Hi, I need a low-profile lifting AGV: a robot that drives under a storage rack, picks it up and carries it across the warehouse. The customer is a rental firm that sends its fleet from site to site, so the robots get hard use: damp, dirty concrete, crews who jack them up by one end, and repairs on the spot. They want to reach the battery, fuses and drives with hand tools and leave the lift in place. We'd build 300 a year. Keep each one under 250 kg.

The racks already exist. They're 1.45 m square with 1,350 mm clear between the legs both ways. The underside is 275 mm off the floor, and two cross-members 900 mm apart take the load. A rack with its goods is 1,000 kg, with its centre up to 80 mm off the middle and 0.9 m high, and the robot has to stay level when it brakes hard. There's a code under the middle of each rack and codes on the floor, and the robot must read both. Get the rack's feet at least 20 mm clear of the floor within 10 seconds. The robot must be able to turn on the spot under a lifted rack while the rack keeps its heading, and also turn the rack a quarter turn in 4 seconds.

It should do 2 m/s forward empty and 0.8 m/s loaded, start loaded on a 1 in 25 ramp and cross floor joints 8 mm high or deep. It runs eight hours on a charge at an average of 256 W, from the 51.2 V charging points they have. The area is closed to people while robots run, but things get left lying about: it needs to see obstacles ahead, and if either end touches something at creep speed it must stop before anything hard hits. People need an emergency stop at both ends.

The designer's answer:

The rack sets the envelope. Its underside is at 275 mm, so I put the table's top at 255: 20 to drive under with, and 10 left at its rear edge when the rear casters stand on an 8 mm sill. Turning beneath a lifted rack means that the whole plan must spin between legs 1,350 apart. An 1150 x 800 body with bowed ends and R125 corners sweeps a circle of about 1,190.

I take the robot as 210 kg, so 1,210 kg rolls when loaded, or 11.9 kN. For margin I design for a load 100 mm off centre and 1 m high, braked at 1 m/s².

**Grip, loaded and empty**

Two driven wheels at mid-length let it turn on the spot; four casters keep it level. Starting loaded on the ramp takes 475 N for the slope, about 237 N for rolling at 2 per cent and 242 N to pull away at 0.2 m/s²: 954 N. With a friction of 0.5 the driven wheels need 1.9 kN on the floor.

Springs are the obvious way to press them down, but the empty robot weighs only 2.1 kN, so such springs would leave some 150 N on its four casters together. I want a wheel load that grows with the payload. Each wheel therefore shares a rocker with the front caster on its side. The pivot is 200 ahead of the axle and 195 behind the caster. The chassis stands on the two pivots and on rear casters 395 behind centre, so the pivots carry 395/595 of a central load and the wheels 195/395 of that: a third of all weight, loaded or empty. The ramp then needs a friction of 0.25 with a central load, and about 0.35 with the load 80 mm to the rear.

The pivots also decide whether it nods. About them, the offset load holds the chassis down with 9,810 N x 0.1 m = 981 N m, and braking lifts it with 1,000 N x 0.91 m = 910 N m. The robot's own weight adds to the margin. A pin carries 3.9 kN at rest and about 5.5 kN in that stop.

The rocker swings 2 degrees each way, which lets the wheels follow a step of about 10 mm. Then its tail meets the edges of a window in the 8 mm splash wall, steel on steel, after rubber buffers have cushioned the last degree.

Each wheel has a 1,000 W servo motor of 3.18 N m and a 16:1 planetary reducer whose tapered bearings carry the wheel. That gives 48 N m rated and 110 peak. On a 90 mm radius the pair pulls 1,067 N rated, against 954 needed. At 250 rpm the wheel runs 2.36 m/s. The spring brakes hold 4 x 16 / 0.09 = 711 N each.

**A lift with an open centre**

Both cameras want the axis, which rules out a central column. A scissor leaves the centre open, but with 400 mm arms closed to 50 mm it needs 10.5 kN / tan 7.2° = 83 kN of push at the worst moment. Four 20 x 10 ball screws at the corners see only the load itself. Payload and rising parts make 10.5 kN, or 2.6 kN a screw; in the stop with the offset load a front screw sees about 5.1 kN.

The screws must turn together. The table needs a large slewing bearing anyway, so I order one with two outer gear rings of 136 teeth. The lower ring meshes with a 40-tooth gear on each screw and times all four; the upper one carries the table. A 17-tooth pinion drives each ring from a 25:1 right-angle reducer and a 600 W servo motor.

For the table, 200:1 gives 340 N m and 90 degrees a second. A 1.45 m square rack of 1,000 kg has about 350 kg m². At 0.5 rad/s² it takes 175 N m and makes the quarter turn in 3.5 s. For the lift the same motor is generous: 59:1 gives 8.5 mm/s, and I limit the drive to 20 kN rated. One motor, reducer and pinion for both axes is worth that.

The ball nuts float sideways on shoulder screws, so two 25 mm rods in bronze bushes take the side loads. Rubber rings on the rods end the 60 mm stroke.

The table is an 8 mm aluminium plate on a 10 mm aluminium spider with ten tapered arms, bonded and screwed together. Steel would add over 35 kg. The arms reach 470 from the axis and so pass inside the lidar's head, which stands 504 ahead.

**How it is made at 300 a year**

Flat steel suits this volume, as a change costs no tooling. The chassis is mostly laser-cut S355, with a 5 mm floor and 8 mm beams and cross ribs, MIG welded. Welding draws the floor, so twelve pads are faced in one set-up afterwards and the lift base stands on those. The pivot bores are reamed in line after welding too.

The lift housing holds screw bearings, rods, reducers and slewing bearing in one piece. Milled from solid it would start as an 18 kg slab, so I sand-cast it in A356 with draft from the top and machine the seats. The shells are vacuum-formed 3 mm ABS, front and rear from one tool. Wheel cores are turned from cast-iron bar, which needs no pattern but makes a lot of swarf.

**Leads, stopping and getting inside**

The battery sits at the rear with its fuse and contactor beside it and the two dual drives just ahead, so the heavy cables stay short. Leads between the rear and front bays lie on the floor and dip through a trough under each wheel motor. Leads to the rockers and the lift hang in slack loops. None passes through the table, so it turns without end.

A bought safety controller reads the stop buttons, bumpers, lidar fields and wheel encoders. At 0.1 m/s the robot needs 2 mm to trip the bumper, 5 in the 50 ms response and 5 to brake: 12 in all. Shells and lights stand back by at least that at the ends.

Assembly runs upward: weld, rockers, lift base with screws, housing, gears, electrics, shells, table. Four screws free the rear shell, two of them reached under the table with a short key, and battery, fuse and drives lie open with all the drives' plugs on top. The battery lifts straight up, so changing it also means taking off the table's twelve screws.

**Check against the brief**

- Rack fit and turning: met, 255 high and a 1,190 circle. The table is 1,040 long and reaches both cross-members when it lies across them.
- Codes: both cameras look along the open axis; reading to be tested.
- Feet clear by 20: 40 of lift after contact, less an estimated 10 of sag, leaves 30. To be measured under load.
- Lift time: met, 7 s for the full stroke.
- Rack heading and quarter turn: met, 3.5 s by calculation; while the robot turns, the table can turn back at up to 90 degrees a second.
- 1,000 kg, offset and high: level by calculation. The floor plate at the trough corners beside the wheels, and next to the lift pads, is where I trust the strength least; its stress and fatigue life must be worked out before release, and the first chassis gets a proof load.
- Speed: met on a dry floor, 2.3 m/s empty and 1 m/s loaded; whether 2 m/s empty can stand on damp concrete is to be tested. In reverse it may only creep at 0.1, as nothing but the bumper looks back.
- Ramp: met on dry floor; grip on damp concrete to be tested.
- 8 mm joints: missed from a standstill. The front casters are 75 across and carry 4.0 kN, and a square 8 mm edge asks for 0.78 of that, 3.1 kN, against 2.4 at peak. Casters that climb it on a grip of 0.5 would be about 160 across, and there is 102 of height. So I ask you: may fleet control plan no stops at joints, and have a robot that an obstacle or a stop button halts there back off and take a run? Crossing at speed is to be tested; there are 10 of wheel travel and 27 of ground clearance at the troughs. The chassis still rests on four points, so a twisted floor must be taken up by its flex; to be tested.
- Eight hours: 51.2 V x 40 Ah / 256 W = 8.0 h. That is a new battery run flat, without the cameras and the radio stop's receiver asked for below, and with nothing in hand. Ageing takes it under eight, so this is missed until denser cells make up for that too. It charges through two contacts at the rear; their fit to the customer's points is to be tested.
- Mass under 250: met. The specification is 210 kg, from my sum of the pieces, and the first one goes on the scales.
- Jacking: 900 N at the front edge puts about 110 MPa in the bay ribs, which they bear; a single jack midway between them, and the rear end, are to be tested.
- Obstacles ahead: missed for low ones. The lidar looks out over its bezel, 186 above the floor, so only the bumper finds what is lower. It needs depth cameras in the front panel that see low things out to the stopping distance, and denser cells in the battery's case to feed them, as its bay is full. Whether such a battery can be had is to be checked. For taller things its field reaches 2.4 m, or 2.33 past the bumper, against 2.2 to stop on a dry floor. That stop asks for a grip of nearly 0.5, and damp concrete may take more, so braking tests on both must set the field's length and, if that isn't enough, the speed. With a rack on it is missed: 0.68 of the 0.9 m field lies past the rack's edge, against 0.7 to stop, so that field must be lengthened. It is no certified safety scanner, so the closed area is a condition.
- Contact: without a rack, met on paper at the ends, where the bumper leads by 13 to 15, and to 60 degrees round the corners, where it leads by just the 12 needed, for things that reach into the bumper's height of 34 to 61. The 50 ms response is to be measured. With a rack on it is missed, as the rack reaches 150 past the bumper and its feet can hit first. The rear needs such cameras too, and with a rack on, both ends must stop on what they see across its full width. At 75 degrees the lead is only 9, and the flanks have no bumper, so fleet control must keep the turning circle free.
- Emergency stops: met without a rack, one at each end. Under a rack they sit about 190 in from its edge and low down, so how quickly people reach them is to be tested. Nobody should have to reach under a moving rack, so with a rack on the need is missed until crews also have a radio emergency stop that acts on the safety controller. Where its receiver goes, whether it hears under a steel rack and how a battery with nothing in hand feeds it are to be worked out.
- Dirt: splash walls and caster wells shield the electrics; to be tested. The floor camera looks down through an open hole 116 square, which needs a window. The shells' lower edges are not fastened and may rattle, so they need clips.
- Service access: met for reach, with the battery change as said.

The model below doesn't have these changes yet. The cameras with their battery, the radio stop, the braking tests and the sums on the floor plate's strength hold up its release. So do your answer on the joints and the test of crossing them at speed.

design.py (build123d, millimetres) builds the pieces and their assembly, and ends with product, the parts list, where each made piece names the folder of its shop programs. Its other words: bodies: what moves as one, the first standing still; joins: how the copies of a body hold; joints: a tree, each at 0 in the pose drawn; stops: copies that meet at the end of a range; couples: gears, screws, belts and cables; rolls: how it runs on the floor; cables: drawn only; order: each copy with the way it comes from, and how far; show: about six seconds of the product at work; along: threaded on before the wire is fixed; carries: the load of its use; yearly: how many are made in a year; spec: the ratings, loads, sizes and flows of such a product; drives: what moves each axis; tools: tool points with their payload. Part 1 of 4:

FILE: design.py
"""Low-profile lifting AGV for 1000 kg: two driven wheels on rockers, a four-screw lift and a turntable.

x points forward, y to the left, z up. The origin lies on the floor under the table's axis.
Left copies come first, then right ones. Flat pieces are built lying on their XY plane.
"""

import math
from functools import cache

from build123d import *


# ---------------------------------------------------------------- outside
LENGTH, WIDTH, HEIGHT = 1150, 800, 255
END_R, CORNER_R = 705, 125  # the plan; an "inset" is measured in from it
END_X = LENGTH / 2 - END_R  # centre of the bowed front
SET_BACK, SKIN_CORNER_R = 12, 140  # at the ends and round the corners, shells, panels and lights stand back by the bumper's stroke
SKIN_X = END_X - SET_BACK
SILL_Z, DECK_Z = 62, 178  # lower edge and top of the shell
SHELL_INSET, SHELL_T, SHELL_DRAFT, SHELL_EDGE_R, SEAM = 5, 3, 4.5, 10, 2
FENDER_R, FENDER_Y, FENDER_EDGE_R, FENDER_DRAFT, ARCH_R = 124, 398, 8, 2, 98
ARCH_Z = 94  # the arch's centre stands above the axle, so that the tyre clears it by 5 at the rocker's stop
OPENING_HALF = 264  # the lift rises through the deck
PANEL_T, PANEL_HALF, PANEL_TOP, PANEL_CORNER_R = 2, 353, 154, 14
BROW_Z, BROW_HALF, BROW_FOOT = 168, 58, 135
REAR_PANEL_HALF = 260
STOP_AT, CUP_R, CUP_X, CUP_DRAFT = (186, 113), 30, 505.5, 6  # places on a panel are (y, z)
RESET_AT, SOUND_AT = (134, 127), (-141, 131)
LAMPS_AT = [(y, z) for z in (131, 107) for y in (-209, -187)]
FLAP_Z, FLAP_W, FLAP_H, FLAP_T = 141, 84, 44, 4
PORT_W, PORT_H = 72, 32  # behind the flap
KEY_AT, DOCK_Z = (-225, 113), 106  # on the rear panel
STOP_PLATE_D, STOP_PLATE_T = 46, 1.5  # carries a slap on the stop button out to the cup's wall
STOP_HOLE, BUTTON_HOLE, SOUND_HOLE, SHELL_SCREW_HOLE = 22.5, 12.2, 10, 6.5
LENS_X, LENS_Y, LENS_H, LENS_END_R, LENS_GAP, LENS_INSET = 245, 297, 18, 5, 0.6, 4
LENS_Z = SILL_Z + LENS_H / 2
LENS_T, LENS_WEB_T, LENS_ROOT_R, LENS_BOSS_H, LENS_POST_INSET = 3.4, 2, 1.2, 12, 28
BUMPER_X, BUMPER_Z, BUMPER_T, BUMPER_WALL, BUMPER_ROUND = 350, 34, 26, 5, 3.5
RIBBON_T, RIBBON_H = 7, 18
BUMPER_LEAD, RAIL_HOLE_D = (-80, 45), 8  # where the ribbon switch's lead comes in
LIDAR_X, LIDAR_Z, LIDAR_W, LIDAR_SCREW_Y = 504, 160, 50, 18
LIDAR_H = 70  # its cap stays clear of the loaded plate with the lift down
BEZEL_W, BEZEL_H = 62, 8
STRIP_R, STRIP_W, STRIP_T, STRIP_ARC, STRIP_ANGLE = 666, 20, 0.5, 17, 13
ANTENNA_AT, ANTENNA_H = (187, 295), 30
PLATE_L, PLATE_W, PLATE_END_R, PLATE_CORNER_R, PLATE_T = 1040, 764, 600, 135, 8
MAT_T, MAT_INSET, MAT_HOLE = 4, 2, 24
PLATE_BORE, TABLE_PCD, TABLE_SCREWS = 292, 375, 12
LABEL_X, LABEL_L, LABEL_W = -378, 55, 90
PLATE_Z = HEIGHT - MAT_T - PLATE_T
WELL_L, WELL_W, WELL_TOP, WELL_Z, WELL_DRAFT, DISC_R = 125, 145, 234, 166, 4, 139
AXLE_Z, WHEEL_D, WHEEL_W, WHEEL_Y, CORE_D = 90, 180, 55, 342, 146
CAP_D, CAP_T, CAP_PCD, CAP_VENT_PCD = 145, 3, 54, 128
TYRE_T, TYRE_CROWN = 8, 0.5

# ---------------------------------------------------------------- chassis
FLOOR_Z, FLOOR_T = 30, 5
FLOOR_TOP = FLOOR_Z + FLOOR_T
SILL_T, SILL_END_R, RAIL_T = 4, 20, 3
SILL_Y = WIDTH / 2 - SHELL_INSET - SILL_T
SILL_X = ARCH_R + 2
RIB_X, RIB_T, RIB_TOP, BAY_RIB_TOP, BAY_RIB_Y, BAY_RIB_T = 260, 8, 92, 70, 172, 5
BEAM_Y, BEAM_T, BEAM_X, BEAM_TOP = 276, 8, 56, 172
TIE_XS, TIE_TOP = (178, 234), 53  # under the rocker, from the front beam to the pivot lug
BRIDGE_T, BRIDGE_Z, BRIDGE_ROOM_R, HUMP_SCREW_ANGLE, HUMP_THREAD = 12, 122, 68, 12, 11
BRIDGE_BOLTS = [(70, 160), (90, 144)]  # driven from outside, past the wheel
LIFT_PAD_D, LIFT_PAD_H, LIFT_PAD_SPIGOT = 28, 3, 16
SPLASH_T, SPLASH_Y, SPLASH_TOP = 8, 382, 160
TROUGH_Y, TROUGH_L, TROUGH_W, TROUGH_T, TROUGH_LAP = 253, 160, 38, 3, 8  # under each wheel motor the leads lie sunk in the floor
CASTER_X, CASTER_Y, CASTER_H, CASTER_PITCH, CASTER_ROOM = 395, 255, 102, 64, 148
CASTER_D, CASTER_TRAIL = 75, 28
CASTER_WELL_T, CASTER_WELL_H, CASTER_WELL_FROM, CASTER_WELL_ARC = 2, 53, 130, 245  # round each front caster, open only toward the rocker's cheek
CASTER_WELL_R = CASTER_ROOM / 2 + CASTER_WELL_T
CHANNEL_W, CHANNEL_T, CHANNEL_END = 164, 6, 441
CHANNEL_TOP = CASTER_H + CHANNEL_T
CAMERA_ROOM = 116
CABLE_WAY_AT, CABLE_WAY_L, CABLE_WAY_H = (-163, 88), 90, 44  # the motors' leads, through each rear beam to its servo drive
FRONT_RIB_TIES, REAR_RIB_TIES = [(135, 76)], [(50, 82), (150, 82)]  # holes for cable ties, and their mirror images

# ---------------------------------------------------------------- rockers and wheel drives
# The chassis stands on the two pivots and the rear casters. They keep it level in an emergency stop with 1000 kg whose centre
# is 1 m high and 100 off the table's axis, and leave a third of all weight on the driven wheels.
# Each rocker's tail rides in a window of the splash wall, whose edges are its stops, steel on steel; the rubber buffers cushion the last degree.
# On a sill over 10 high, in a nod under the spring brakes, or hoisted, the robot rests on them: 4.5 kN at most, 110 MPa in the tail.
PIVOT_X, PIN_D, PIN_PLAY, LUG_Y, ROCK = 200, 20, 0.04, 370, 2
CHEEK_Y, CHEEK_T, CHEEK_R, CHEEK_Z, CHEEK_TOP = 325, 12, 63, 62, 128
TAIL_X, TAIL_WINDOW_H, TAIL_PLAY = -SILL_X - SPLASH_T, 56, 3
HUB_D, HUB_PLAY, BUSH_D, BUSH_L, BUSH_FLANGE = 45, 0.5, 25, 20, 2.5
HUB_Y = BEAM_Y + BEAM_T + HUB_PLAY + BUSH_FLANGE
HUB_L = LUG_Y - HUB_PLAY - BUSH_FLANGE - HUB_Y
MOUNT_T, MOUNT_HALF, MOUNT_BACK, GUSSET_T, GUSSET_H = 8, 45, 59, 8, 22
GUSSET_XS = (0, -50)  # from the caster's axis: its wheels trail between the two
KEEPER_T, KEEPER_DROP, KEEPER_PITCH, PIN_GROOVE_D = 4, 22, 24, 14
BUFFER_ARM, BUFFER_H = 110, 25
WHEEL_RATIO, REDUCER_PILOT, REDUCER_PCD, REDUCER_FLANGE_T, REDUCER_BACK = 16, 90, 109, 8, 50
OUTPUT_D, OUTPUT_PCD, WEB_T, RIM_BORE = 63, 50, 13, 136
OUTPUT_Y = WHEEL_Y + WHEEL_W - WEB_T
WHEEL_MOTOR = dict(flange=80, pilot=70, pcd=90, screw=6, shaft=19, reach=32, length=170)  # servo flange 80
AXIS_MOTOR = dict(flange=60, pilot=50, pcd=70, screw=5, shaft=14, reach=28, length=155)  # servo flange 60
MOTOR_FLANGE_T = 8
COLLAR_Z, COLLAR_W, COLLAR_WALL, COLLAR_PLAY, COLLAR_SLIT = 6, 12, 13, 0.02, 1.5  # a reducer's input hub; z from the motor's flange
COLLAR_SCREW_OFF, COLLAR_SCREW_SEAT, COLLAR_SCREW_ROOM = 4.5, 6, 9.5  # from the shaft's side, and from the middle of the slit
PLUG_D, PLUG_L, PLUG_HEAD_D, PLUG_HEAD_H, PLUG_SUNK = 10, 8, 14, 3, 2  # DIN 908, M10 x 1

# ---------------------------------------------------------------- lift and turntable
STROKE, LEAD = 60, 10
MODULE, RING_TEETH, GEAR_TEETH, PINION_TEETH, FACE, BACKLASH = 3, 136, 40, 17, 16, 0.15
SCREW_R = MODULE * (RING_TEETH + GEAR_TEETH) / 2
PINION_R = MODULE * (RING_TEETH + PINION_TEETH) / 2
SCREW_ANGLES = (45, 135, 225, 315)
SCREW_XY = SCREW_R * math.cos(math.radians(45))
TURN_ANGLE = -9 * 360 / RING_TEETH  # nine teeth round from the nose; the lift's pinion stands opposite
GUIDES_AT = [(-100, 200), (100, -200)]
BASE_T, BASE_HALF, BASE_WAIST = 8, 232, 62
BASE_Z = FLOOR_TOP + LIFT_PAD_H
BASE_TOP = BASE_Z + BASE_T
BASE_BOLTS = [(a * x, b * y) for x, y in ((216, 156), (149, 218), (82, 156)) for a in (1, -1) for b in (1, -1)]
BASE_DOWELS, DOWEL_SEAT, DOWEL_FIT, DOWEL_SLOT = [(218, 20), (-218, 20)], 7.98, 8.03, 11  # the base has a hole for the first, a slot for the second
SLEEVE_D, SLEEVE_TOP, SPIGOT_D, SPIGOT_H, SLEEVE_PCD = 64, 140, 42, 3, 52
SLEEVE_BORE = 36.5  # pilots a guide bush; a ball nut floats in it, so that it follows its screw and leaves side loads to the guides
SHOULDER_D, SHOULDER_L, SHOULDER_THREAD = 6, 10.1, 9.5  # ISO 7379: it keeps a ball nut from turning, and does not clamp its flange
NUT_D, NUT_L, NUT_FLANGE_D, NUT_FLANGE_T, NUT_PCD = 36, 46, 58, 10, 47  # DIN 69051, 20 x 10
SCREW_D, SCREW_FOOT, JOURNAL_D, SCREW_TOP = 20, 40, 15, 223
ROD_D, ROD_FOOT, WASHER_T, RING_T, RING_D, RING_BORE = 25, 46, 6, 6, 34, 24.4
HOUSING_TOP, HOUSING_T, HOUSING_HALF, HOUSING_BORE_R = 186, 11, 250, 138
BOSS_Z, BOSS_D, PAD_Z, PAD_ROOM, HOUSING_RIB_Z, HOUSING_RIB_W, ROD_SEAT_Z = 159, 56, 167, (92, 78, 8), 161, 18, 174
BEARING_D, BEARING_W, BEARING_TOP, LIP_D, CLIP_D, CLIP_T = 35, 15.9, 180, 29, 37, 1.5  # 3202, DIN 472
BEARING_Z = BEARING_TOP - BEARING_W
SLEW_Z, SLEW_TOP, SLEW_BORE, SLEW_RACE, SLEW_PCD, SLEW_SCREWS, SLEW_THREAD = 184, 225, 286, 336, 310, 8, 14
SLEW_SEAT, ROD_SEAT, ANGLE_SCREW_ROOM, ANGLE_SCREW_SUNK = SLEW_RACE + 0.1, ROD_D + 0.02, 11, 6.5
GEAR_Z, TABLE_GEAR_Z, GEAR_SPACER_D, GEAR_HOLE_D = 189, 208, 21, 22
SPIDER_T, SPIDER_HUB_R = 10, 218
ARMS, ARM_ROOT, ARM_TIP_W = [(0, 470, 100), (34, 470, 100), (70, 340, 64)], 200, 40  # angle, reach and width at the root, in each quarter
SPIDER_Z = PLATE_Z - SPIDER_T
PINION_L, PINION_HUB_D, PINION_BORE, SET_SCREW_Z = TABLE_GEAR_Z + FACE - GEAR_Z, 40, 22, 26
KEYS, KEY_PLAY = {14: (5, 3, 2.3), 15: (5, 3, 2.3), 19: (6, 3.5, 2.8), 22: (6, 3.5, 2.8)}, 0.04  # DIN 6885, by shaft: width, depth in the shaft, depth in the hub
AXIS_RATIO, ANGLE_DROP, ANGLE_REACH = 25, 85, 60
ANGLE_FLANGE, ANGLE_FLANGE_T, ANGLE_PILOT, ANGLE_PILOT_H, ANGLE_PCD, ANGLE_SHAFT_END = 76, 12, 70, 20, 85, 56  # output face of size 75
COVER_T, COVER_HALF, COVER_TOP, COVER_DRAFT, COVER_BORE_R, COVER_ARCH_R = 2.5, 260, 228.5, 3, 201, 58
COVER_Z = DECK_Z - STROKE - 6  # the skirt stays inside the deck at full stroke, so that no gap opens and shears
COVER_POSTS = [(40, 230), (-40, -230), (230, 40), (-230, -40)]
CENTRE_R, CENTRE_SCREW_PCD, PANE, PANE_T, PANE_ROOM = 166, 314, 94, 2, 80
HOME_AT = (79, 216)  # under an arm of the spider

# ---------------------------------------------------------------- electrics
CAMERA_Z, CAMERA_EAR, CAMERA_LEG_X, CAMERA_FOOT_X, CAMERA_HALF, CAMERA_T = 120, 38, 66, 84, 48, 4
SENSOR_X, SENSOR_Y, SENSOR_ZS, SENSOR_FOOT, SENSOR_PITCH = -158, 85, (62, 106), 22, 22
SENSORS_AT = [(SENSOR_Y, z) for z in SENSOR_ZS] + [(SENSOR_Y + s * SENSOR_PITCH, SENSOR_ZS[0]) for s in (-1, 1)]  # lift low and high; the safety controller's two for "lift down"
BRACKET_T = 3
LIDAR_WEB_X, LIDAR_LIP_X, LIDAR_FOOT, SOCKET_Z, GROMMET_D = 466, 537, (488, 42), 137, 16
TRAY_X, TRAY_L, TRAY_HALF, TRAY_Z, TRAY_T, TRAY_FOOT = 367, 184, 146, 58, 2, (70, 158)
BOARD_L, BOARD_W, BOARD_T, BOARD_R, BOARD_EDGE, BOARD_LIFT = 84, 110, 1.6, 3, 5, 8
BOARDS_AT = [(321, -82), (413, -82)]
STOP_PLUGS = {"supply": (-33, 32), "key": (-33, 15), "contactor": (-33, -3), "brakes": (-33, -23), "link": (33, 32), "rescue": (33, 15), "controller": (33, -12)}
CONTROL_PLUGS = {"link": (-33, 32), "computer": (-33, 14), "drives": (-33, -4), "sensors": (-33, -26), "left lights": (33, 32), "right lights": (33, 16), "panel": (33, -20)}
COMPUTER_AT, CONVERTER_AT, UNIT_PITCH = (367, 88), (367, 5), 144
SAFETY_AT, SAFETY_PITCH = (496, -113), 58
DRIVE_AT, DRIVE_PITCH = (-184, 332), 130
SIGNAL_ROW, POWER_ROW, MOTOR_ROW, DRIVE_PLUG_PITCH = -47, -27, 48, 18  # on a drive's top, from its middle; the motors' plugs run rearward from the first
BATTERY_X, BATTERY_L, BATTERY_W, BATTERY_TOP = -385, 228, 330, 168
EAR_XS, EAR_Y = (-292, -428), 200
BATTERY_PLUG_Z, BATTERY_PLUG, PLUS_X, MINUS_X, CHARGE_X, CHARGE_PITCH = 145, 24, -305, -385, -465, 18  # where the leads leave the battery's plugs
CONTACTOR_X, FUSE_X, SWITCHGEAR_PITCH = -322, -CASTER_X, 72  # on the right caster channel, by the battery's plus
CABLE_POSTS, CABLE_POST_H = [(70, 92), (-139, -204), (122, -115)], 80  # for the table motor's, lift motor's and sensors' leads
DOCK_X, DOCK_PITCH, DOCK_LUG = -514, 100, 30
DOCK_LUGS_AT = [(38, 113), (-2, 97)]  # (y, z) where the leads leave the lugs behind the contacts: minus, plus
FRONT_POST, REAR_POST = (305, 192), (520, 110)

SIDES = (1, -1)
PITCH = {3: 0.5, 4: 0.7, 5: 0.8, 6: 1, 8: 1.25, 10: 1.5, 12: 1.75}
CLEAR = {3: 3.4, 4: 4.5, 5: 5.5, 6: 6.6, 8: 9, 10: 11}  # ISO 273
LEAD_IN = 0.5
EDGE_BREAK, SMALL_HOLE, MOUTH_BREAK = 0.5, 12, 0.3  # on the large plates; small holes are broken only where a hand meets them
SUNK_HEAD = 2.24  # ISO 10642, times the thread's size
UP = (Align.CENTER, Align.CENTER, Align.MIN)
DOWN = (Align.CENTER, Align.CENTER, Align.MAX)


# ================================================================ patterns and features
def tan(degrees):
    return math.tan(math.radians(degrees))


def polar(r, degrees, about=(0, 0)):
    return about[0] + r * math.cos(math.radians(degrees)), about[1] + r * math.sin(math.radians(degrees))


def circle_of(pcd, count, start=0, about=(0, 0)):
    return [polar(pcd / 2, start + 360 * k / count, about) for k in range(count)]


def corners(dx, dy, about=(0, 0)):
    """The places dx and dy to either side of a point: four, or two where one of them is 0."""
    return list(dict.fromkeys((about[0] + a * dx, about[1] + b * dy) for a in SIDES for b in SIDES))


SCREWS_AT = [polar(SCREW_R, a) for a in SCREW_ANGLES]
SLEEVES_AT = SCREWS_AT + GUIDES_AT
PINION_ANGLES = (TURN_ANGLE + 180, TURN_ANGLE)  # lift, table
PINIONS_AT = [polar(PINION_R, a) for a in PINION_ANGLES]
TABLE_HOLES = circle_of(TABLE_PCD, TABLE_SCREWS, 15)
SPIDER_ARMS = sorted({(turn % 360, *sizes) for angle, *sizes in ARMS for turn in (angle, -angle, 180 - angle, 180 + angle)})
ARM_HOLES = [polar(reach - ARM_TIP_W / 2, angle) for angle, reach, _ in SPIDER_ARMS]
SLEW_HOLES = circle_of(SLEW_PCD, SLEW_SCREWS, 22.5)
CENTRE_HOLES = circle_of(CENTRE_SCREW_PCD, 4, 45)
CASTER_HOLES = corners(CASTER_PITCH / 2, CASTER_PITCH / 2)
NUT_HOLES = circle_of(NUT_PCD, 4, 45)
SLEEVE_HOLES = circle_of(SLEEVE_PCD, 4)
REDUCER_HOLES = circle_of(REDUCER_PCD, 8, 22.5)
WHEEL_HOLES = circle_of(OUTPUT_PCD, 6)
CAP_HOLES = circle_of(CAP_PCD, 3, 30)
GEAR_HOLES = circle_of(68, 6, 30)
ANGLE_HOLES = circle_of(ANGLE_PCD, 4, 45)
KEEPER_HOLES = corners(KEEPER_PITCH / 2, 0, (0, -KEEPER_DROP))
BUFFERS_AT = corners(BUFFER_ARM, CHEEK_Y + CHEEK_T / 2, (PIVOT_X, 0))
LENS_POSTS = [(LENS_X + 40, WIDTH / 2 - LENS_POST_INSET), polar(END_R - LENS_POST_INSET, 26.5, (SKIN_X, 0))]
LENS_GATE = (LENS_POSTS[1][0], LENS_POSTS[1][1] - 9)
LENS_POSTS_AT = [p for at in LENS_POSTS for p in corners(*at)]
SHELL_POSTS_AT = corners(0, FRONT_POST[1], (FRONT_POST[0], 0)) + corners(0, REAR_POST[1], (-REAR_POST[0], 0))
DRIVE_HOLES = [p for s in SIDES for p in corners(DRIVE_PITCH / 2, 0, (DRIVE_AT[0], s * DRIVE_AT[1]))]
TRAY_HOLES = corners(*TRAY_FOOT, (TRAY_X, 0))
LIDAR_FOOT_HOLES = corners(0, LIDAR_FOOT[1], (LIDAR_FOOT[0], 0))
DOCK_HOLES = corners(0, DOCK_PITCH / 2, (DOCK_X, 0))
SAFETY_HOLES = corners(SAFETY_PITCH / 2, 0, SAFETY_AT)
FLOOR_M5 = SHELL_POSTS_AT + DRIVE_HOLES + TRAY_HOLES + LIDAR_FOOT_HOLES + DOCK_HOLES + SAFETY_HOLES
FLOOR_THREADS = {4: LENS_POSTS_AT, 5: FLOOR_M5, 6: BUFFERS_AT}
CAMERA_FOOT_HOLES = corners(CAMERA_FOOT_X, CAMERA_HALF - 14)
SENSOR_FOOT_HOLES = corners(0, SENSOR_PITCH / 2, (SENSOR_X + SENSOR_FOOT, SENSOR_Y))
BOARD_HOLES = corners(BOARD_L / 2 - BOARD_EDGE, BOARD_W / 2 - BOARD_EDGE)
STANDOFFS_AT = [(x + u, y + v) for x, y in BOARDS_AT for u, v in BOARD_HOLES]
UNIT_HOLES = corners(UNIT_PITCH / 2, 0, COMPUTER_AT) + corners(UNIT_PITCH / 2, 0, CONVERTER_AT)
EAR_HOLES = [(x, s * EAR_Y) for s in SIDES for x in EAR_XS]
CHANNEL_EARS = [(x, s * (CASTER_Y - EAR_Y)) for s in SIDES for x in EAR_XS]
SWITCHGEAR_HOLES = [p for x in (CONTACTOR_X, FUSE_X) for p in corners(0, SWITCHGEAR_PITCH / 2, (x, 0))]


def level(z, down=False):
    """A level work plane that keeps x; a hole goes in against its normal."""
    return Plane((0, 0, z), x_dir=(1, 0, 0), z_dir=(0, 0, -1 if down else 1))


def seats(spots, z, down=False):
    return [Pos(x, y, z) * Rot(180 * down, 0, 0) for x, y in spots]


def outward(y, x=0, z=AXLE_Z):
    """On each side, with z pointing out and y up."""
    return [Pos(x, y, z) * Rot(0, 0, 180) * Rot(90, 0, 0), Pos(x, -y, z) * Rot(90, 0, 0)]


def holes(places, d, depth):
    with Locations(*places):
        Cylinder(d / 2, depth, align=DOWN, mode=Mode.SUBTRACT)


def tapped(places, size, depth):
    """Blind threads, drilled three pitches deeper."""
    core, deep = size - PITCH[size], depth + 3 * PITCH[size]
    holes(places, size, depth)
    holes(places, core, deep)
    with Locations(*[p * Pos(0, 0, -deep) for p in places]):
        Cone(0, core / 2, core / 2 / tan(70), align=DOWN, mode=Mode.SUBTRACT)


def countersunk(places, size, depth):
    holes(places, CLEAR[size], depth)
    with Locations(*places):
        Cone(size / 2, SUNK_HEAD * size / 2, (SUNK_HEAD - 1) * size / 2, align=DOWN, mode=Mode.SUBTRACT)


def bored(places, d, depth, lead=LEAD_IN):
    """Seats with a lead-in."""
    holes(places, d, depth)
    with Locations(*places):
        Cone(d / 2, d / 2 + lead, lead, align=DOWN, mode=Mode.SUBTRACT)


def counterbored(places, size, depth, bore, sunk):
    holes(places, CLEAR[size], depth)
    holes(places, bore, sunk)


def punched(spots, d):
    """Round holes in the sketch in hand."""
    with Locations(*spots):
        Circle(d / 2, mode=Mode.SUBTRACT)


def break_edges(part):
    """Chamfers a plate on both sides, round its outline and its openings."""
    wires = [w for f in part.faces().filter_by(Plane.XY) for w in f.wires() if w.bounding_box().size.X > SMALL_HOLE]
    chamfer([e for w in wires for e in w.edges()], EDGE_BREAK)


def near(shapes, *spots):
    """The vertices or edges that lie nearest to the given places."""
    return [min(shapes, key=lambda s: (s.center() - Vector(*p)).length) for p in spots]


def figure(*points):
    """A sketch through (x, y) corners; a third number rounds that corner."""
    with BuildSketch() as sketch:
        with BuildLine():
            Polyline(*[p[:2] for p in points], close=True)
        make_face()
        for x, y, r in (p for p in points if len(p) == 3):
            fillet(near(sketch.vertices(), (x, y)), r)
    return sketch.sketch


def both_sides(*half):
    """Corners on the plus side of a middle line, led by their mirror images."""
    return [(-x, *rest) for x, *rest in half[::-1]] + list(half)


def turned(*points):
    """A half section of (radius, z) corners, ready to revolve about z."""
    return Plane.XZ * figure(*points)


def bent(thickness, *points):
    """The section of a sheet that is bent, at an inside radius of one thickness, along its middle line."""
    with BuildSketch() as sketch:
        with BuildLine() as line:
            FilletPolyline(*points, radius=1.5 * thickness)
            offset(amount=thickness / 2, side=Side.BOTH, kind=Kind.INTERSECTION)
        make_face()
        for end, before in ((points[0], points[1]), (points[-1], points[-2])):
            with Locations(Pos(*end) * Rot(0, 0, math.degrees(math.atan2(end[1] - before[1], end[0] - before[0])))):
                Rectangle(thickness, 1.2 * thickness, align=(Align.MIN, Align.CENTER), mode=Mode.SUBTRACT)
    return sketch.sketch


def bowed(length, width, end_r, corner_r):
    """Straight sides, bowed ends and round corners."""
    centre, cy = length / 2 - end_r, width / 2 - corner_r
    cx = centre + math.sqrt((end_r - corner_r) ** 2 - cy**2)
    tx, ty = polar(end_r, math.degrees(math.atan2(cy, cx - centre)), (centre, 0))
    with BuildSketch() as sketch:
        with BuildLine():
            for s in SIDES:
                Line((-s * cx, -s * width / 2), (s * cx, -s * width / 2))
                RadiusArc((s * cx, -s * width / 2), (s * tx, -s * ty), -corner_r)
                RadiusArc((s * tx, -s * ty), (s * tx, s * ty), -end_r)
                RadiusArc((s * tx, s * ty), (s * cx, s * width / 2), -corner_r)
        make_face()
    return sketch.sketch


def plan(inset):
    return bowed(LENGTH - 2 * inset, WIDTH - 2 * inset, END_R - inset, CORNER_R - inset)


def skin_plan(inset):
    return bowed(LENGTH - 2 * (SET_BACK + inset), WIDTH - 2 * inset, END_R - inset, SKIN_CORNER_R - inset)


def lift_plan(half):
    """A square whose corners are rounded about the four lift screws."""
    with BuildSketch() as sketch:
        RectangleRounded(2 * half, 2 * half, half - SCREW_XY)
    return sketch.sketch


@cache
def toothed(teeth):
    """An involute spur gear, 20 degrees, with a tooth on +x."""
    pitch_r = MODULE * teeth / 2
    base_r, tip_r, root_r = pitch_r * math.cos(math.radians(20)), pitch_r + MODULE, pitch_r - 1.25 * MODULE

    def half(r):
        involute = lambda a: math.tan(a) - a
        return math.degrees((math.pi * MODULE / 2 - BACKLASH) / (2 * pitch_r) + involute(math.radians(20)) - involute(math.acos(min(base_r / r, 1))))

    low_r = max(base_r, pitch_r - MODULE)
    radii = [low_r + (tip_r - low_r) * k / 4 for k in range(5)]
    heel = min(half(low_r) + math.degrees(0.25 * MODULE / root_r), 170 / teeth)
    knee_r, knee = root_r + (low_r - root_r) / 3, half(low_r) + (heel - half(low_r)) * (0.3 if low_r == base_r else 0.6)  # the hob's fillet
    edges = []
    for a in (360 * k / teeth for k in range(teeth)):
        rising, falling = [polar(r, a - half(r)) for r in radii], [polar(r, a + half(r)) for r in radii]
        flank = Edge.make_spline if teeth < 100 else lambda p: Edge.make_three_point_arc(*p[::2])
        edges += [
            Edge.make_three_point_arc(polar(root_r, a - heel), polar(knee_r, a - knee), rising[0]),
            flank([Vector(p) for p in rising]),
            Edge.make_three_point_arc(rising[-1], polar(tip_r, a), falling[-1]),
            flank([Vector(p) for p in falling[::-1]]),
            Edge.make_three_point_arc(falling[0], polar(knee_r, a + knee), polar(root_r, a + heel)),
            Edge.make_three_point_arc(polar(root_r, a + heel), polar(root_r, a + 180 / teeth), polar(root_r, a + 360 / teeth - heel)),
        ]
    return Face(Wire(edges))


def keyway(bore, length):
    width, _, deep = KEYS[bore]
    Box(bore / 2 + deep, width + KEY_PLAY, length, align=(Align.MIN, Align.CENTER, Align.MIN), mode=Mode.SUBTRACT)


def key_floor(shaft):
    return shaft / 2 - KEYS[shaft][1]


def key_seat(shaft, z, length):
    with BuildSketch(Plane.YZ.offset(key_floor(shaft))) as slot:
        with Locations((0, z)):
            SlotOverall(length, KEYS[shaft][0], rotation=90)
    return slot.sketch


# ================================================================ chassis: one MIG weldment
def make_floor_plate():
    with BuildPart() as part:
        with BuildSketch() as sketch:
            add(plan(BUMPER_T + RAIL_T))
            Rectangle(2 * BUMPER_X, 2 * SILL_Y)
            for s in SIDES:  # the wheel and its reducer
                notch = [(SILL_X + SILL_END_R, SILL_Y + 1), (SILL_X + SILL_END_R, SILL_Y - 4), (SILL_X, LUG_Y + 4), (SILL_X, WHEEL_Y - 4, 30), (CHEEK_R, WHEEL_Y - 4, 5), (CHEEK_R, CHEEK_Y - 18, 8)]
                add(figure(*both_sides(*[(x, s * y, *r) for x, y, *r in notch])), mode=Mode.SUBTRACT)
            RectangleRounded(CAMERA_ROOM, CAMERA_ROOM, 10, mode=Mode.SUBTRACT)
            with Locations(*corners(0, TROUGH_Y)):
                RectangleRounded(TROUGH_L, TROUGH_W, 6, mode=Mode.SUBTRACT)
            punched(corners(CASTER_X, CASTER_Y), CASTER_ROOM)
            punched(BASE_BOLTS, LIFT_PAD_SPIGOT + 0.2)
        extrude(amount=FLOOR_T)
        break_edges(part)
        for d, spots in {**FLOOR_THREADS, DOWEL_SEAT: BASE_DOWELS}.items():
            bored(seats(spots, 0, down=True), d, FLOOR_T, MOUTH_BREAK)
    return part.part


def make_lift_pad():
    """Twelve are welded into the floor, then faced in one cut and tapped: the lift stands flat on them, however the floor has drawn."""
    with BuildPart() as part:
        Cylinder(LIFT_PAD_D / 2, LIFT_PAD_H, align=UP)
        Cylinder(LIFT_PAD_SPIGOT / 2, FLOOR_T, align=DOWN)
        holes(seats([(0, 0)], LIFT_PAD_H), 6, LIFT_PAD_H + FLOOR_T)
    return part.part


def make_trough_plate():
    """Welded under the floor's opening, it lets the leads pass 8 below a wheel motor that hangs on its stop."""
    with BuildPart() as part:
        with BuildSketch():
            RectangleRounded(TROUGH_L + 2 * TROUGH_LAP, TROUGH_W + 2 * TROUGH_LAP, 10)
        extrude(amount=TROUGH_T)
    return part.part


def make_splash_wall():
    """Stands between a tyre and the servo drive behind it, welded to beam, floor and sill. Its window ends the rocker's travel both ways."""
    beam, bridge, sill = BEAM_Y + BEAM_T, BEAM_Y + BEAM_T + BRIDGE_T + 2, SILL_Z - 4
    with BuildPart() as part:
        with BuildSketch():
            add(figure(
                (beam, FLOOR_TOP), (SILL_Y, FLOOR_TOP), (SILL_Y, sill), (SPLASH_Y, sill + 12), (SPLASH_Y, SPLASH_TOP, 15),
                (bridge, SPLASH_TOP, 5), (bridge, BRIDGE_Z - 2, 3), (beam, BRIDGE_Z - 2)))
            with Locations((CHEEK_Y + CHEEK_T / 2, AXLE_Z)):
                RectangleRounded(CHEEK_T + 2 * TAIL_PLAY, TAIL_WINDOW_H, 2, mode=Mode.SUBTRACT)
        extrude(amount=SPLASH_T)
    return part.part


def make_caster_well():
    """Keeps what a front caster throws up out of the electronics' bay; the caster plate is its lid."""
    with BuildPart() as part:
        with BuildSketch(Plane.XZ.rotated((0, 0, CASTER_WELL_FROM))):
            with Locations((CASTER_WELL_R, 0)):
                Rectangle(CASTER_WELL_T, CASTER_WELL_H, align=(Align.MAX, Align.MIN))
        revolve(axis=Axis.Z, revolution_arc=CASTER_WELL_ARC)
    return part.part


def make_front_beam():
    with BuildPart() as part:
        with BuildSketch():
            add(figure((BEAM_X, FLOOR_TOP), (RIB_X + 40, FLOOR_TOP), (RIB_X + 40, RIB_TOP - 10, 5), (110, BEAM_TOP, 20), (BEAM_X, BEAM_TOP, 5)))
            punched(BRIDGE_BOLTS, 8)
            punched([(PIVOT_X, AXLE_Z)], PIN_D)
        extrude(amount=BEAM_T)
    return part.part


def make_rear_beam():
    with BuildPart() as part:
        with BuildSketch():
            add(figure((-RIB_X, FLOOR_TOP), (-BEAM_X, FLOOR_TOP), (-BEAM_X, BEAM_TOP, 5), (-110, BEAM_TOP, 20), (-RIB_X, CHANNEL_TOP)))
            punched([(-x, z) for x, z in BRIDGE_BOLTS], 8)
            with Locations(CABLE_WAY_AT):
                SlotOverall(CABLE_WAY_L, CABLE_WAY_H, mode=Mode.SUBTRACT)
        extrude(amount=BEAM_T)
    return part.part


def make_pivot_lug():
    with BuildPart() as part:
        with BuildSketch():
            add(figure((-24, FLOOR_TOP - AXLE_Z), (55, FLOOR_TOP - AXLE_Z), (22, 22, 18), (-24, 22, 18)))
            punched([(0, 0)], PIN_D)
            punched(KEEPER_HOLES, 5)
        extrude(amount=BEAM_T)
    return part.part


def make_pivot_tie():
    inner = BEAM_Y + BEAM_T
    with BuildPart() as part:
        extrude(figure((inner, FLOOR_TOP), (LUG_Y, FLOOR_TOP), (LUG_Y, TIE_TOP), (CHEEK_Y - 10, TIE_TOP, 20), (inner, TIE_TOP + 12)), RIB_T)
    return part.part


def make_front_rib():
    """Keeps its full height out to the beams, where it takes the twist that the pivots put into them."""
    with BuildPart() as part:
        with BuildSketch():
            add(figure(*both_sides((BEAM_Y, RIB_TOP), (BEAM_Y, FLOOR_TOP))))
            punched(both_sides(*FRONT_RIB_TIES), RIB_T)
        extrude(amount=RIB_T)
    return part.part


def make_rear_rib():
    outer = CASTER_Y + CHANNEL_W / 2
    half = [(SILL_Y, FLOOR_TOP), (SILL_Y, SILL_Z - 4), (outer + 26, SILL_Z - 4, 5), (outer + 6, CHANNEL_TOP, 10)]
    with BuildPart() as part:
        with BuildSketch():
            add(figure(*both_sides(*half)))
            punched(both_sides(*REAR_RIB_TIES), RIB_T)
        extrude(amount=RIB_T)
    return part.part


def make_bay_rib():
    with BuildPart() as part:
        extrude(figure((RIB_X + RIB_T, FLOOR_TOP), (515, FLOOR_TOP), (515, FLOOR_TOP + 15, 5), (RIB_X + RIB_T, BAY_RIB_TOP)), BAY_RIB_T)
    return part.part


CHANNEL_LINE = both_sides(((CHANNEL_W - CHANNEL_T) / 2, CHANNEL_TOP - CHANNEL_T / 2), ((CHANNEL_W - CHANNEL_T) / 2, FLOOR_TOP))


def make_caster_channel():
    with BuildPart() as part:
        extrude(Plane.YZ.offset(-CHANNEL_END) * bent(CHANNEL_T, *CHANNEL_LINE), CHANNEL_END - RIB_X - RIB_T, dir=(1, 0, 0))
        holes(seats([(x - CASTER_X, y) for x, y in CASTER_HOLES], CHANNEL_TOP), CLEAR[8], CHANNEL_T)
        holes(seats(CHANNEL_EARS, CHANNEL_TOP), 6, CHANNEL_T)
        holes(seats(SWITCHGEAR_HOLES, CHANNEL_TOP), 5, CHANNEL_T)
    return part.part


def make_sill():
    with BuildPart() as part:
        extrude(figure((SILL_X, FLOOR_Z, SILL_END_R), (BUMPER_X, FLOOR_Z), (BUMPER_X, SILL_Z - 0.3), (SILL_X, SILL_Z - 0.3)), SILL_T)
    return part.part


RAIL_HOLE = Pos(END_X, 0, BUMPER_LEAD[1]) * Rot(0, 0, math.degrees(math.asin(BUMPER_LEAD[0] / (END_R - BUMPER_T)))) * Pos(END_R - BUMPER_T, 0) * Rot(0, 90, 0)


def make_bumper_rail():
    with BuildPart() as part:
        with BuildSketch(level(FLOOR_Z)):
            add(plan(BUMPER_T))
            add(plan(BUMPER_T + RAIL_T), mode=Mode.SUBTRACT)
            split(bisect_by=Plane.YZ.offset(BUMPER_X))
        extrude(amount=SILL_Z - FLOOR_Z)
        holes([RAIL_HOLE], RAIL_HOLE_D, 2 * RAIL_T)
    return part.part


HUMP_SEATS = [Pos(*polar(FENDER_R - SHELL_T, 90 + s * HUMP_SCREW_ANGLE, (0, AXLE_Z)), BRIDGE_T / 2) * Rot(0, 0, s * HUMP_SCREW_ANGLE) * Rot(-90, 0, 0) for s in SIDES]


def make_bridge():
    """Ties the two beams together over the gearmotor, and carries the shells' hump."""
    with BuildPart() as part:
        with BuildSketch() as sketch:
            with Locations((0, AXLE_Z)):
                Circle(FENDER_R - SHELL_T)
                Circle(BRIDGE_ROOM_R, mode=Mode.SUBTRACT)
            split(bisect_by=Plane.XZ.offset(-BRIDGE_Z), keep=Keep.BOTTOM)
            fillet(sketch.vertices().group_by(Axis.Y)[0], 4)
            punched([(s * x, z) for s in SIDES for x, z in BRIDGE_BOLTS], CLEAR[8])
        extrude(amount=BRIDGE_T)
        tapped([seat * Pos(0, 0, 0.05) for seat in HUMP_SEATS], 5, HUMP_THREAD)
    return part.part


# ================================================================ rockers
def tail_edge(x):
    """Half the tail's height. It tapers by the rocker's angle, so that it lands flat on its stops."""
    return TAIL_WINDOW_H / 2 / math.cos(math.radians(ROCK)) - (PIVOT_X - x) * tan(ROCK)


def make_rocker_cheek():
    nose, tip, root = CASTER_X + MOUNT_HALF, tail_edge(TAIL_X), tail_edge(0)
    with BuildPart() as part:
        with BuildSketch() as sketch:
            add(figure((0, CHEEK_Z), (nose - 80, CHEEK_Z, 30), (nose, CASTER_H - 12, 5), (nose, CASTER_H + MOUNT_T + GUSSET_H + 4, 8), (PIVOT_X + 40, CHEEK_TOP), (0, CHEEK_TOP)))
            with Locations((0, AXLE_Z)):
                Circle(CHEEK_R)
            with Locations((PIVOT_X, AXLE_Z)):
                Circle(36)
            fillet([v for v in sketch.vertices() if 0 < v.X < PIVOT_X + 30 and v.Y in (CHEEK_Z, CHEEK_TOP)], 20)
            add(figure((0, AXLE_Z - root), (0, AXLE_Z + root), (TAIL_X, AXLE_Z + tip, 1), (TAIL_X, AXLE_Z - tip, 1)))
            fillet(near(sketch.vertices(), *corners(0, root, (-CHEEK_R, AXLE_Z))), 15)
            punched([(x, AXLE_Z + z) for x, z in REDUCER_HOLES], 5)
            punched([(PIVOT_X, AXLE_Z)], HUB_D + 0.3)
        extrude(amount=CHEEK_T)
        bored(seats([(0, AXLE_Z)], CHEEK_T) + seats([(0, AXLE_Z)], 0, down=True), REDUCER_PILOT, CHEEK_T)
    return part.part


def hub_section():
    r, bore = HUB_D / 2, BUSH_D / 2
    return [(r - 1, HUB_L), (r, HUB_L - 1), (r, 1), (r - 1, 0), (bore + 0.5, 0), (bore, 0.5), (bore, HUB_L - 0.5), (bore + 0.5, HUB_L)]


def make_rocker_hub():
    with BuildPart() as part:
        revolve(turned(*hub_section()))
    return part.part


def make_caster_plate():
    """Carries a front caster and roofs its well. It is cut back where the corner light stands."""
    cheek, past = CHEEK_Y - CASTER_Y, CASTER_WELL_R + 20
    with BuildPart() as part:
        with BuildSketch():
            Circle(CASTER_WELL_R)
            with Locations((-MOUNT_BACK, 0)):
                Rectangle(MOUNT_BACK + MOUNT_HALF, cheek, align=(Align.MIN, Align.MIN))
            add(figure((-past, cheek), (MOUNT_HALF, cheek), (MOUNT_HALF, 35, 10), (past, -15), (past, past), (-past, past)), mode=Mode.SUBTRACT)
            punched(CASTER_HOLES, CLEAR[8])
        extrude(amount=MOUNT_T)
    return part.part


def make_rocker_gusset():
    with BuildPart() as part:
        extrude(figure((-30, 0), (CHEEK_Y - CASTER_Y, 0), (CHEEK_Y - CASTER_Y, GUSSET_H), (20, GUSSET_H), (-30, 8)), GUSSET_T)
    return part.part


PIN_GRIP = LUG_Y + BEAM_T - BEAM_Y + 2  # from the pin's inner end to its groove
PIN_L = PIN_GRIP + KEEPER_T + 4


def make_pivot_pin():
    with BuildPart() as part:
        Cylinder((PIN_D - PIN_PLAY) / 2, PIN_L, align=UP)
        chamfer(part.edges().filter_by(GeomType.CIRCLE), 1)
        with BuildSketch(level(PIN_GRIP)):
            Circle(PIN_D)
            Circle(PIN_GROOVE_D / 2, mode=Mode.SUBTRACT)
        extrude(amount=KEEPER_T + 0.2, mode=Mode.SUBTRACT)
    return part.part


def make_keeper():
    top = -PIN_GROOVE_D / 2 - 0.3
    with BuildPart() as part:
        with BuildSketch():
            add(figure((-21, top - 24, 4), (21, top - 24, 4), (21, top, 4), (-21, top, 4)))
            punched(KEEPER_HOLES, CLEAR[5])
        extrude(amount=KEEPER_T)
    return part.part


# ================================================================ wheels
CORE_BORE, WHEEL_SCREW_SUNK, WHEEL_SCREW_ROOM, CAP_THREAD = 32, 6.5, 11, 7


def core_inside():
    rim, web, pilot = RIM_BORE / 2, WHEEL_W - WEB_T, (OUTPUT_D + 0.02) / 2
    return [(rim + 1, 0), (rim, 1), (rim, web - 3, 3), (pilot + 0.5, web - 3), (pilot, web - 2.5), (pilot, web), (CORE_BORE / 2, web)]


def core_outside():
    """The rim's ridge, which the tyre grips from both sides; from the open side outward."""
    hub, ridge = CORE_D / 2, WHEEL_D / 2 - TYRE_T
    return [(hub, 0), (hub, TYRE_T), (ridge, TYRE_T, 2), (ridge, WHEEL_W - TYRE_T, 2), (hub, WHEEL_W - TYRE_T), (hub, WHEEL_W)]


def make_wheel_core():
    """A cup that reaches back over the reducer, so that the tread stands above its bearings"""
    with BuildPart() as part:
        revolve(turned(*core_inside(), (CORE_BORE / 2, WHEEL_W), *core_outside()[::-1]))
        counterbored(seats(WHEEL_HOLES, WHEEL_W), 6, WEB_T, WHEEL_SCREW_ROOM, WHEEL_SCREW_SUNK)
        tapped(seats(CAP_HOLES, WHEEL_W), 3, CAP_THREAD)
    return part.part


def make_tyre():
    """Polyurethane of 93 Shore A, moulded over the core's bare, blasted and primed rim."""
    shoulder = WHEEL_D / 2 - TYRE_CROWN
    with BuildPart() as part:
        revolve(turned(*core_outside()[::-1], (shoulder, 0, 5), (WHEEL_D / 2, WHEEL_W / 2), (shoulder, WHEEL_W, 5)))
    return part.part


def make_hub_cap():
    with BuildPart() as part:
        with BuildSketch():
            Circle(CAP_D / 2)
            punched(circle_of(CAP_VENT_PCD, 12), 3.5)
        extrude(amount=CAP_T)
        countersunk(seats(CAP_HOLES, CAP_T), 3, CAP_T)
    return part.part


# ================================================================ lift
def make_lift_base():
    with BuildPart() as part:
        with BuildSketch() as sketch:
            add(lift_plan(BASE_HALF))
            with Locations(*corners(0, BASE_HALF)):
                RectangleRounded(2 * BASE_WAIST, 2 * (BASE_HALF - 92), 15, mode=Mode.SUBTRACT)  # the wheel motors
            RectangleRounded(CAMERA_ROOM, CAMERA_ROOM, 10, mode=Mode.SUBTRACT)
            with Locations(*corners(152, 0)):
                RectangleRounded(96, 104, 15, mode=Mode.SUBTRACT)
            punched(BASE_BOLTS, CLEAR[6])
            punched(CABLE_POSTS, 4)
            punched(BASE_DOWELS[:1], DOWEL_FIT)
            with Locations(BASE_DOWELS[1]):
                SlotOverall(DOWEL_SLOT, DOWEL_FIT, mode=Mode.SUBTRACT)
            punched(CAMERA_FOOT_HOLES + SENSOR_FOOT_HOLES, 5)
        extrude(amount=BASE_T)
        break_edges(part)
        bored(seats(SLEEVES_AT, BASE_T), SPIGOT_D, BASE_T)
        countersunk(seats([(x + u, y + v) for x, y in SLEEVES_AT for u, v in SLEEVE_HOLES], 0, down=True), 5, BASE_T)
    return part.part


SLEEVE_H, NUT_THREAD, SLEEVE_THREAD = SLEEVE_TOP - BASE_TOP, 12, 14


def sleeve_section():
    """Outside and inside, each from the spigot up."""
    r, bore, spigot = SLEEVE_D / 2, SLEEVE_BORE / 2, (SPIGOT_D - 0.04) / 2
    outside = [(spigot - 0.5, -SPIGOT_H), (spigot, 0.5 - SPIGOT_H), (spigot, 0), (r - 0.5, 0), (r, 0.5), (r, SLEEVE_H - 0.5), (r - 0.5, SLEEVE_H)]
    return outside, [(bore, -SPIGOT_H), (bore, SLEEVE_H - 0.5), (bore + 0.5, SLEEVE_H)]


def make_sleeve():
    outside, inside = sleeve_section()
    with BuildPart() as part:
        revolve(turned(*outside, *inside[::-1]))
        tapped(seats(NUT_HOLES, SLEEVE_H), 5, NUT_THREAD)
        tapped(seats(SLEEVE_HOLES, 0, down=True), 5, SLEEVE_THREAD)
    return part.part


GUIDE_FOOT = ROD_FOOT + RING_T + STROKE - SLEEVE_TOP  # the bush's two ends are the lift's stops
GUIDE_HEAD = BOSS_Z - RING_T - SLEEVE_TOP


def guide_section():
    """Outside and inside, each from the foot up."""
    r, bore, flange = (SLEEVE_BORE - 0.04) / 2, (ROD_D + 0.08) / 2, NUT_FLANGE_D / 2
    outside = [(r - 0.5, GUIDE_FOOT), (r, GUIDE_FOOT + 0.5), (r, 0), (flange, 0), (flange, NUT_FLANGE_T), (RING_D / 2, NUT_FLANGE_T), (RING_D / 2, GUIDE_HEAD)]
    return outside, [(bore + 0.5, GUIDE_FOOT), (bore, GUIDE_FOOT + 0.5), (bore, GUIDE_HEAD - 0.5), (bore + 0.5, GUIDE_HEAD)]


def make_guide_bush():
    outside, inside = guide_section()
    with BuildPart() as part:
        revolve(turned(*outside, *inside[::-1]))
        holes(seats(NUT_HOLES, NUT_FLANGE_T), CLEAR[5], NUT_FLANGE_T)
    return part.part


ROD_L, ROD_THREAD = ROD_SEAT_Z - ROD_FOOT, 17


def make_guide_rod():
    with BuildPart() as part:
        Cylinder(ROD_D / 2, ROD_L, align=UP)
        chamfer(part.edges().filter_by(GeomType.CIRCLE), 0.5)
        tapped(seats([(0, 0)], ROD_L) + seats([(0, 0)], 0, down=True), 8, ROD_THREAD)
    return part.part


def make_stop_washer():
    with BuildPart() as part:
        Cylinder(RING_D / 2, WASHER_T, align=DOWN)
        countersunk(seats([(0, 0)], -WASHER_T, down=True), 8, WASHER_T)
    return part.part


def make_buffer_ring():
    with BuildPart() as part:
        with BuildSketch():
            Circle(RING_D / 2)
            Circle(RING_BORE / 2, mode=Mode.SUBTRACT)
        extrude(amount=RING_T)
    return part.part

def housing_casting(stock=0):
    """The lift housing as cast, with stock on its top, bosses and pads. All draft runs down from the top."""
    top, under = HOUSING_TOP + stock, HOUSING_TOP - HOUSING_T
    with BuildPart() as pockets:
        with BuildSketch(level(HOUSING_RIB_Z)) as sketch:
            add(lift_plan(HOUSING_HALF - 9))
            Circle(SLEW_RACE / 2 + 2, mode=Mode.SUBTRACT)
            for x, y in SLEEVES_AT:
                Rectangle(math.hypot(x, y), HOUSING_RIB_W, rotation=math.degrees(math.atan2(y, x)), align=(Align.MIN, Align.CENTER), mode=Mode.SUBTRACT)
            punched(SLEEVES_AT, BOSS_D + 1)
            fillet([v for v in sketch.vertices() if SLEW_RACE / 2 < math.hypot(v.X, v.Y) < SCREW_R and max(abs(v.X), abs(v.Y)) < HOUSING_HALF - 30], 5)
        extrude(amount=under - HOUSING_RIB_Z, taper=3)
        fillet(pockets.edges().group_by(Axis.Z)[-1], 3)
    with BuildPart() as part:
        extrude(level(top) * lift_plan(HOUSING_HALF + stock * tan(2)), HOUSING_RIB_Z - top, taper=2)
        add(pockets.part, mode=Mode.SUBTRACT)
        with Locations(*seats(SLEEVES_AT, BOSS_Z - stock)):
            Cone(BOSS_D / 2 - stock * tan(3), BOSS_D / 2 + (HOUSING_RIB_Z - BOSS_Z) * tan(3), HOUSING_RIB_Z - BOSS_Z + stock, align=UP)
        with BuildSketch(level(under)):
            with Locations(*PINIONS_AT):
                RectangleRounded(ANGLE_FLANGE + 1, ANGLE_FLANGE + 1, 8)
        extrude(amount=PAD_Z - stock - under, taper=3)
        with Locations((0, 0, HOUSING_RIB_Z)):
            Cone(HOUSING_BORE_R + 1, HOUSING_BORE_R - stock / (HOUSING_TOP - HOUSING_RIB_Z), top - HOUSING_RIB_Z, align=UP, mode=Mode.SUBTRACT)
    return part.part


def make_lift_housing():
    with BuildPart() as part:
        add(housing_casting())
        with BuildSketch(level(HOUSING_RIB_Z)):
            with Locations(*PINIONS_AT):
                RectangleRounded(*PAD_ROOM)
        extrude(amount=PAD_Z - HOUSING_RIB_Z, mode=Mode.SUBTRACT)
        bored(seats([(0, 0)], HOUSING_TOP), SLEW_SEAT, HOUSING_TOP - SLEW_Z)
        tapped(seats(SLEW_HOLES, SLEW_Z), 8, SLEW_THREAD)
        under = seats(SCREWS_AT, BOSS_Z, down=True)
        holes(under, LIP_D, HOUSING_TOP - BOSS_Z)
        bored(under, BEARING_D, BEARING_TOP - BOSS_Z)
        holes(seats(SCREWS_AT, BEARING_Z), CLIP_D, CLIP_T + 0.1)
        bored(seats(GUIDES_AT, BOSS_Z, down=True), ROD_SEAT, ROD_SEAT_Z - BOSS_Z)
        holes(seats(GUIDES_AT, HOUSING_TOP), CLEAR[8], HOUSING_TOP - ROD_SEAT_Z)
        bored(seats(PINIONS_AT, PAD_Z, down=True), ANGLE_PILOT, HOUSING_TOP - PAD_Z)
        counterbored(seats([(x + u, y + v) for x, y in PINIONS_AT for u, v in ANGLE_HOLES], HOUSING_TOP), 6, HOUSING_TOP - PAD_Z, ANGLE_SCREW_ROOM, ANGLE_SCREW_SUNK)
        holes(seats(COVER_POSTS, HOUSING_TOP), 4, HOUSING_T)
        holes(seats([HOME_AT], HOUSING_TOP), 8, HOUSING_T)
    return part.part


def make_screw_gear():
    with BuildPart() as part:
        extrude(toothed(GEAR_TEETH), FACE)
        holes(seats([(0, 0)], FACE), JOURNAL_D, FACE)
        holes(seats(GEAR_HOLES, FACE), GEAR_HOLE_D, FACE)
        keyway(JOURNAL_D, FACE)
    return part.part


def make_gear_spacer():
    with BuildPart() as part:
        with BuildSketch():
            Circle(GEAR_SPACER_D / 2)
            Circle((JOURNAL_D + 0.25) / 2, mode=Mode.SUBTRACT)
        extrude(amount=GEAR_Z - BEARING_TOP)
    return part.part


SET_SCREW_SEAT = Pos(PINION_HUB_D / 2, 0, SET_SCREW_Z) * Rot(0, 90, 0)


def make_pinion():
    """Teeth down it meets the timing ring, teeth up the table ring."""
    with BuildPart() as part:
        extrude(toothed(PINION_TEETH), FACE)
        Cylinder(PINION_HUB_D / 2, PINION_L, align=UP)
        holes(seats([(0, 0)], PINION_L), PINION_BORE, PINION_L)
        keyway(PINION_BORE, PINION_L)
        holes([SET_SCREW_SEAT], 5, PINION_HUB_D / 2)
    return part.part


def gear_cover_form(wall, bottom=COVER_Z):
    with BuildPart() as part:
        extrude(level(bottom) * lift_plan(COVER_HALF - wall + (COVER_Z - bottom) * tan(COVER_DRAFT)), COVER_TOP - wall - bottom, taper=COVER_DRAFT)
        fillet(part.edges().group_by(Axis.Z)[-1], 9 - wall)
    return part.part


def make_gear_cover():
    with BuildPart() as part:
        add(gear_cover_form(0))
        add(gear_cover_form(COVER_T, COVER_Z - 1), mode=Mode.SUBTRACT)
        holes(seats([(0, 0)], COVER_TOP), 2 * COVER_BORE_R, COVER_T)
        holes(seats(COVER_POSTS, COVER_TOP), 5, COVER_T)
        holes(seats([HOME_AT], COVER_TOP), 11, COVER_T)
        holes(outward(COVER_HALF), 2 * COVER_ARCH_R, 10)  # over the wheel motors, under the shell's hump
    return part.part


def centre_cover_form(wall, radius=CENTRE_R):
    """The centre cover as a solid, from its top face, or from a wall beneath that, down past the well."""
    flange, top, rim = SLEW_TOP + COVER_T - wall, WELL_TOP - wall, DISC_R - 0.75 * wall
    with BuildPart() as part:
        revolve(turned((0, WELL_Z - 10), (radius, WELL_Z - 10), (radius, flange), (rim + 2, flange, 1 + wall), (rim, top, 3.5 - wall), (0, top)))
        with BuildSketch(level(top)):
            grown = wall * (1 - tan(WELL_DRAFT))
            RectangleRounded(WELL_L + 2 * grown, WELL_W + 2 * grown, 12 + grown)
        extrude(amount=WELL_Z + COVER_T - WELL_TOP, taper=WELL_DRAFT, mode=Mode.SUBTRACT)
        rims = [e for e in part.edges() if e.bounding_box().size.Z < 0.01 and e.bounding_box().max.X < WELL_W]
        fillet([e for e in rims if abs(e.center().Z - top) < 0.01 and e.length < 2 * WELL_W], 4 - wall)
        fillet([e for e in part.edges() if abs(e.center().Z - (WELL_Z + COVER_T - wall)) < 0.01], 8 + wall)
    return part.part


def make_centre_cover():
    with BuildPart() as part:
        add(centre_cover_form(0))
        add(centre_cover_form(COVER_T, CENTRE_R + 1), mode=Mode.SUBTRACT)
        with BuildSketch(level(WELL_Z)):
            RectangleRounded(PANE_ROOM, PANE_ROOM, 8)
        extrude(amount=COVER_T, mode=Mode.SUBTRACT)
        holes(seats(CENTRE_HOLES, SLEW_TOP + COVER_T), 5, COVER_T)
    return part.part


def make_camera_window():
    with BuildPart() as part:
        with BuildSketch():
            RectangleRounded(PANE, PANE, 8)
        extrude(amount=PANE_T)
    return part.part


CAMERA_LINE = both_sides((CAMERA_LEG_X, CAMERA_Z - CAMERA_T / 2), (CAMERA_LEG_X, BASE_TOP + CAMERA_T / 2), (CAMERA_FOOT_X + 11, BASE_TOP + CAMERA_T / 2))
CAMERA_HOLES = seats(circle_of(2 * CAMERA_EAR, 4), CAMERA_Z)


def make_camera_bracket():
    with BuildPart() as part:
        extrude(Plane.XZ * bent(CAMERA_T, *CAMERA_LINE), CAMERA_HALF, both=True)
        holes(seats(CAMERA_FOOT_HOLES, BASE_TOP + CAMERA_T), CLEAR[5], CAMERA_T)
        holes(CAMERA_HOLES, 4, CAMERA_T)
    return part.part


SENSOR_LINE = [(SENSOR_X - BRACKET_T / 2, SENSOR_ZS[1] + 14), (SENSOR_X - BRACKET_T / 2, BASE_TOP + BRACKET_T / 2), (SENSOR_X + SENSOR_FOOT + 9, BASE_TOP + BRACKET_T / 2)]
SENSOR_HOLES = [Pos(SENSOR_X, *at) * Rot(0, 90, 0) for at in SENSORS_AT]


def make_sensor_bracket():
    with BuildPart() as part:
        extrude(Plane.XZ.offset(-SENSOR_Y) * bent(BRACKET_T, *SENSOR_LINE), SENSOR_PITCH + 10, both=True)
        holes(seats(SENSOR_FOOT_HOLES, BASE_TOP + BRACKET_T), CLEAR[5], BRACKET_T)
        holes(SENSOR_HOLES, 8, BRACKET_T)
    return part.part


# ================================================================ table
def make_table_spider():
    """Bonded under the load plate and screwed to it at each tip, so that its arms work as ribs. They stay inside the lidar's circle"""
    with BuildPart() as part:
        with BuildSketch() as sketch:
            Circle(SPIDER_HUB_R)
            for angle, reach, width in SPIDER_ARMS:
                add(Rot(0, 0, angle) * figure((ARM_ROOT, -width / 2), (reach, -ARM_TIP_W / 2, 15), (reach, ARM_TIP_W / 2, 15), (ARM_ROOT, width / 2)))
            fillet([v for v in sketch.vertices() if math.hypot(v.X, v.Y) < SPIDER_HUB_R + 1], 10)
            Circle(PLATE_BORE / 2, mode=Mode.SUBTRACT)
            punched(TABLE_HOLES, CLEAR[8])
            punched(ARM_HOLES, 6)
        extrude(amount=SPIDER_T)
        break_edges(part)
    return part.part
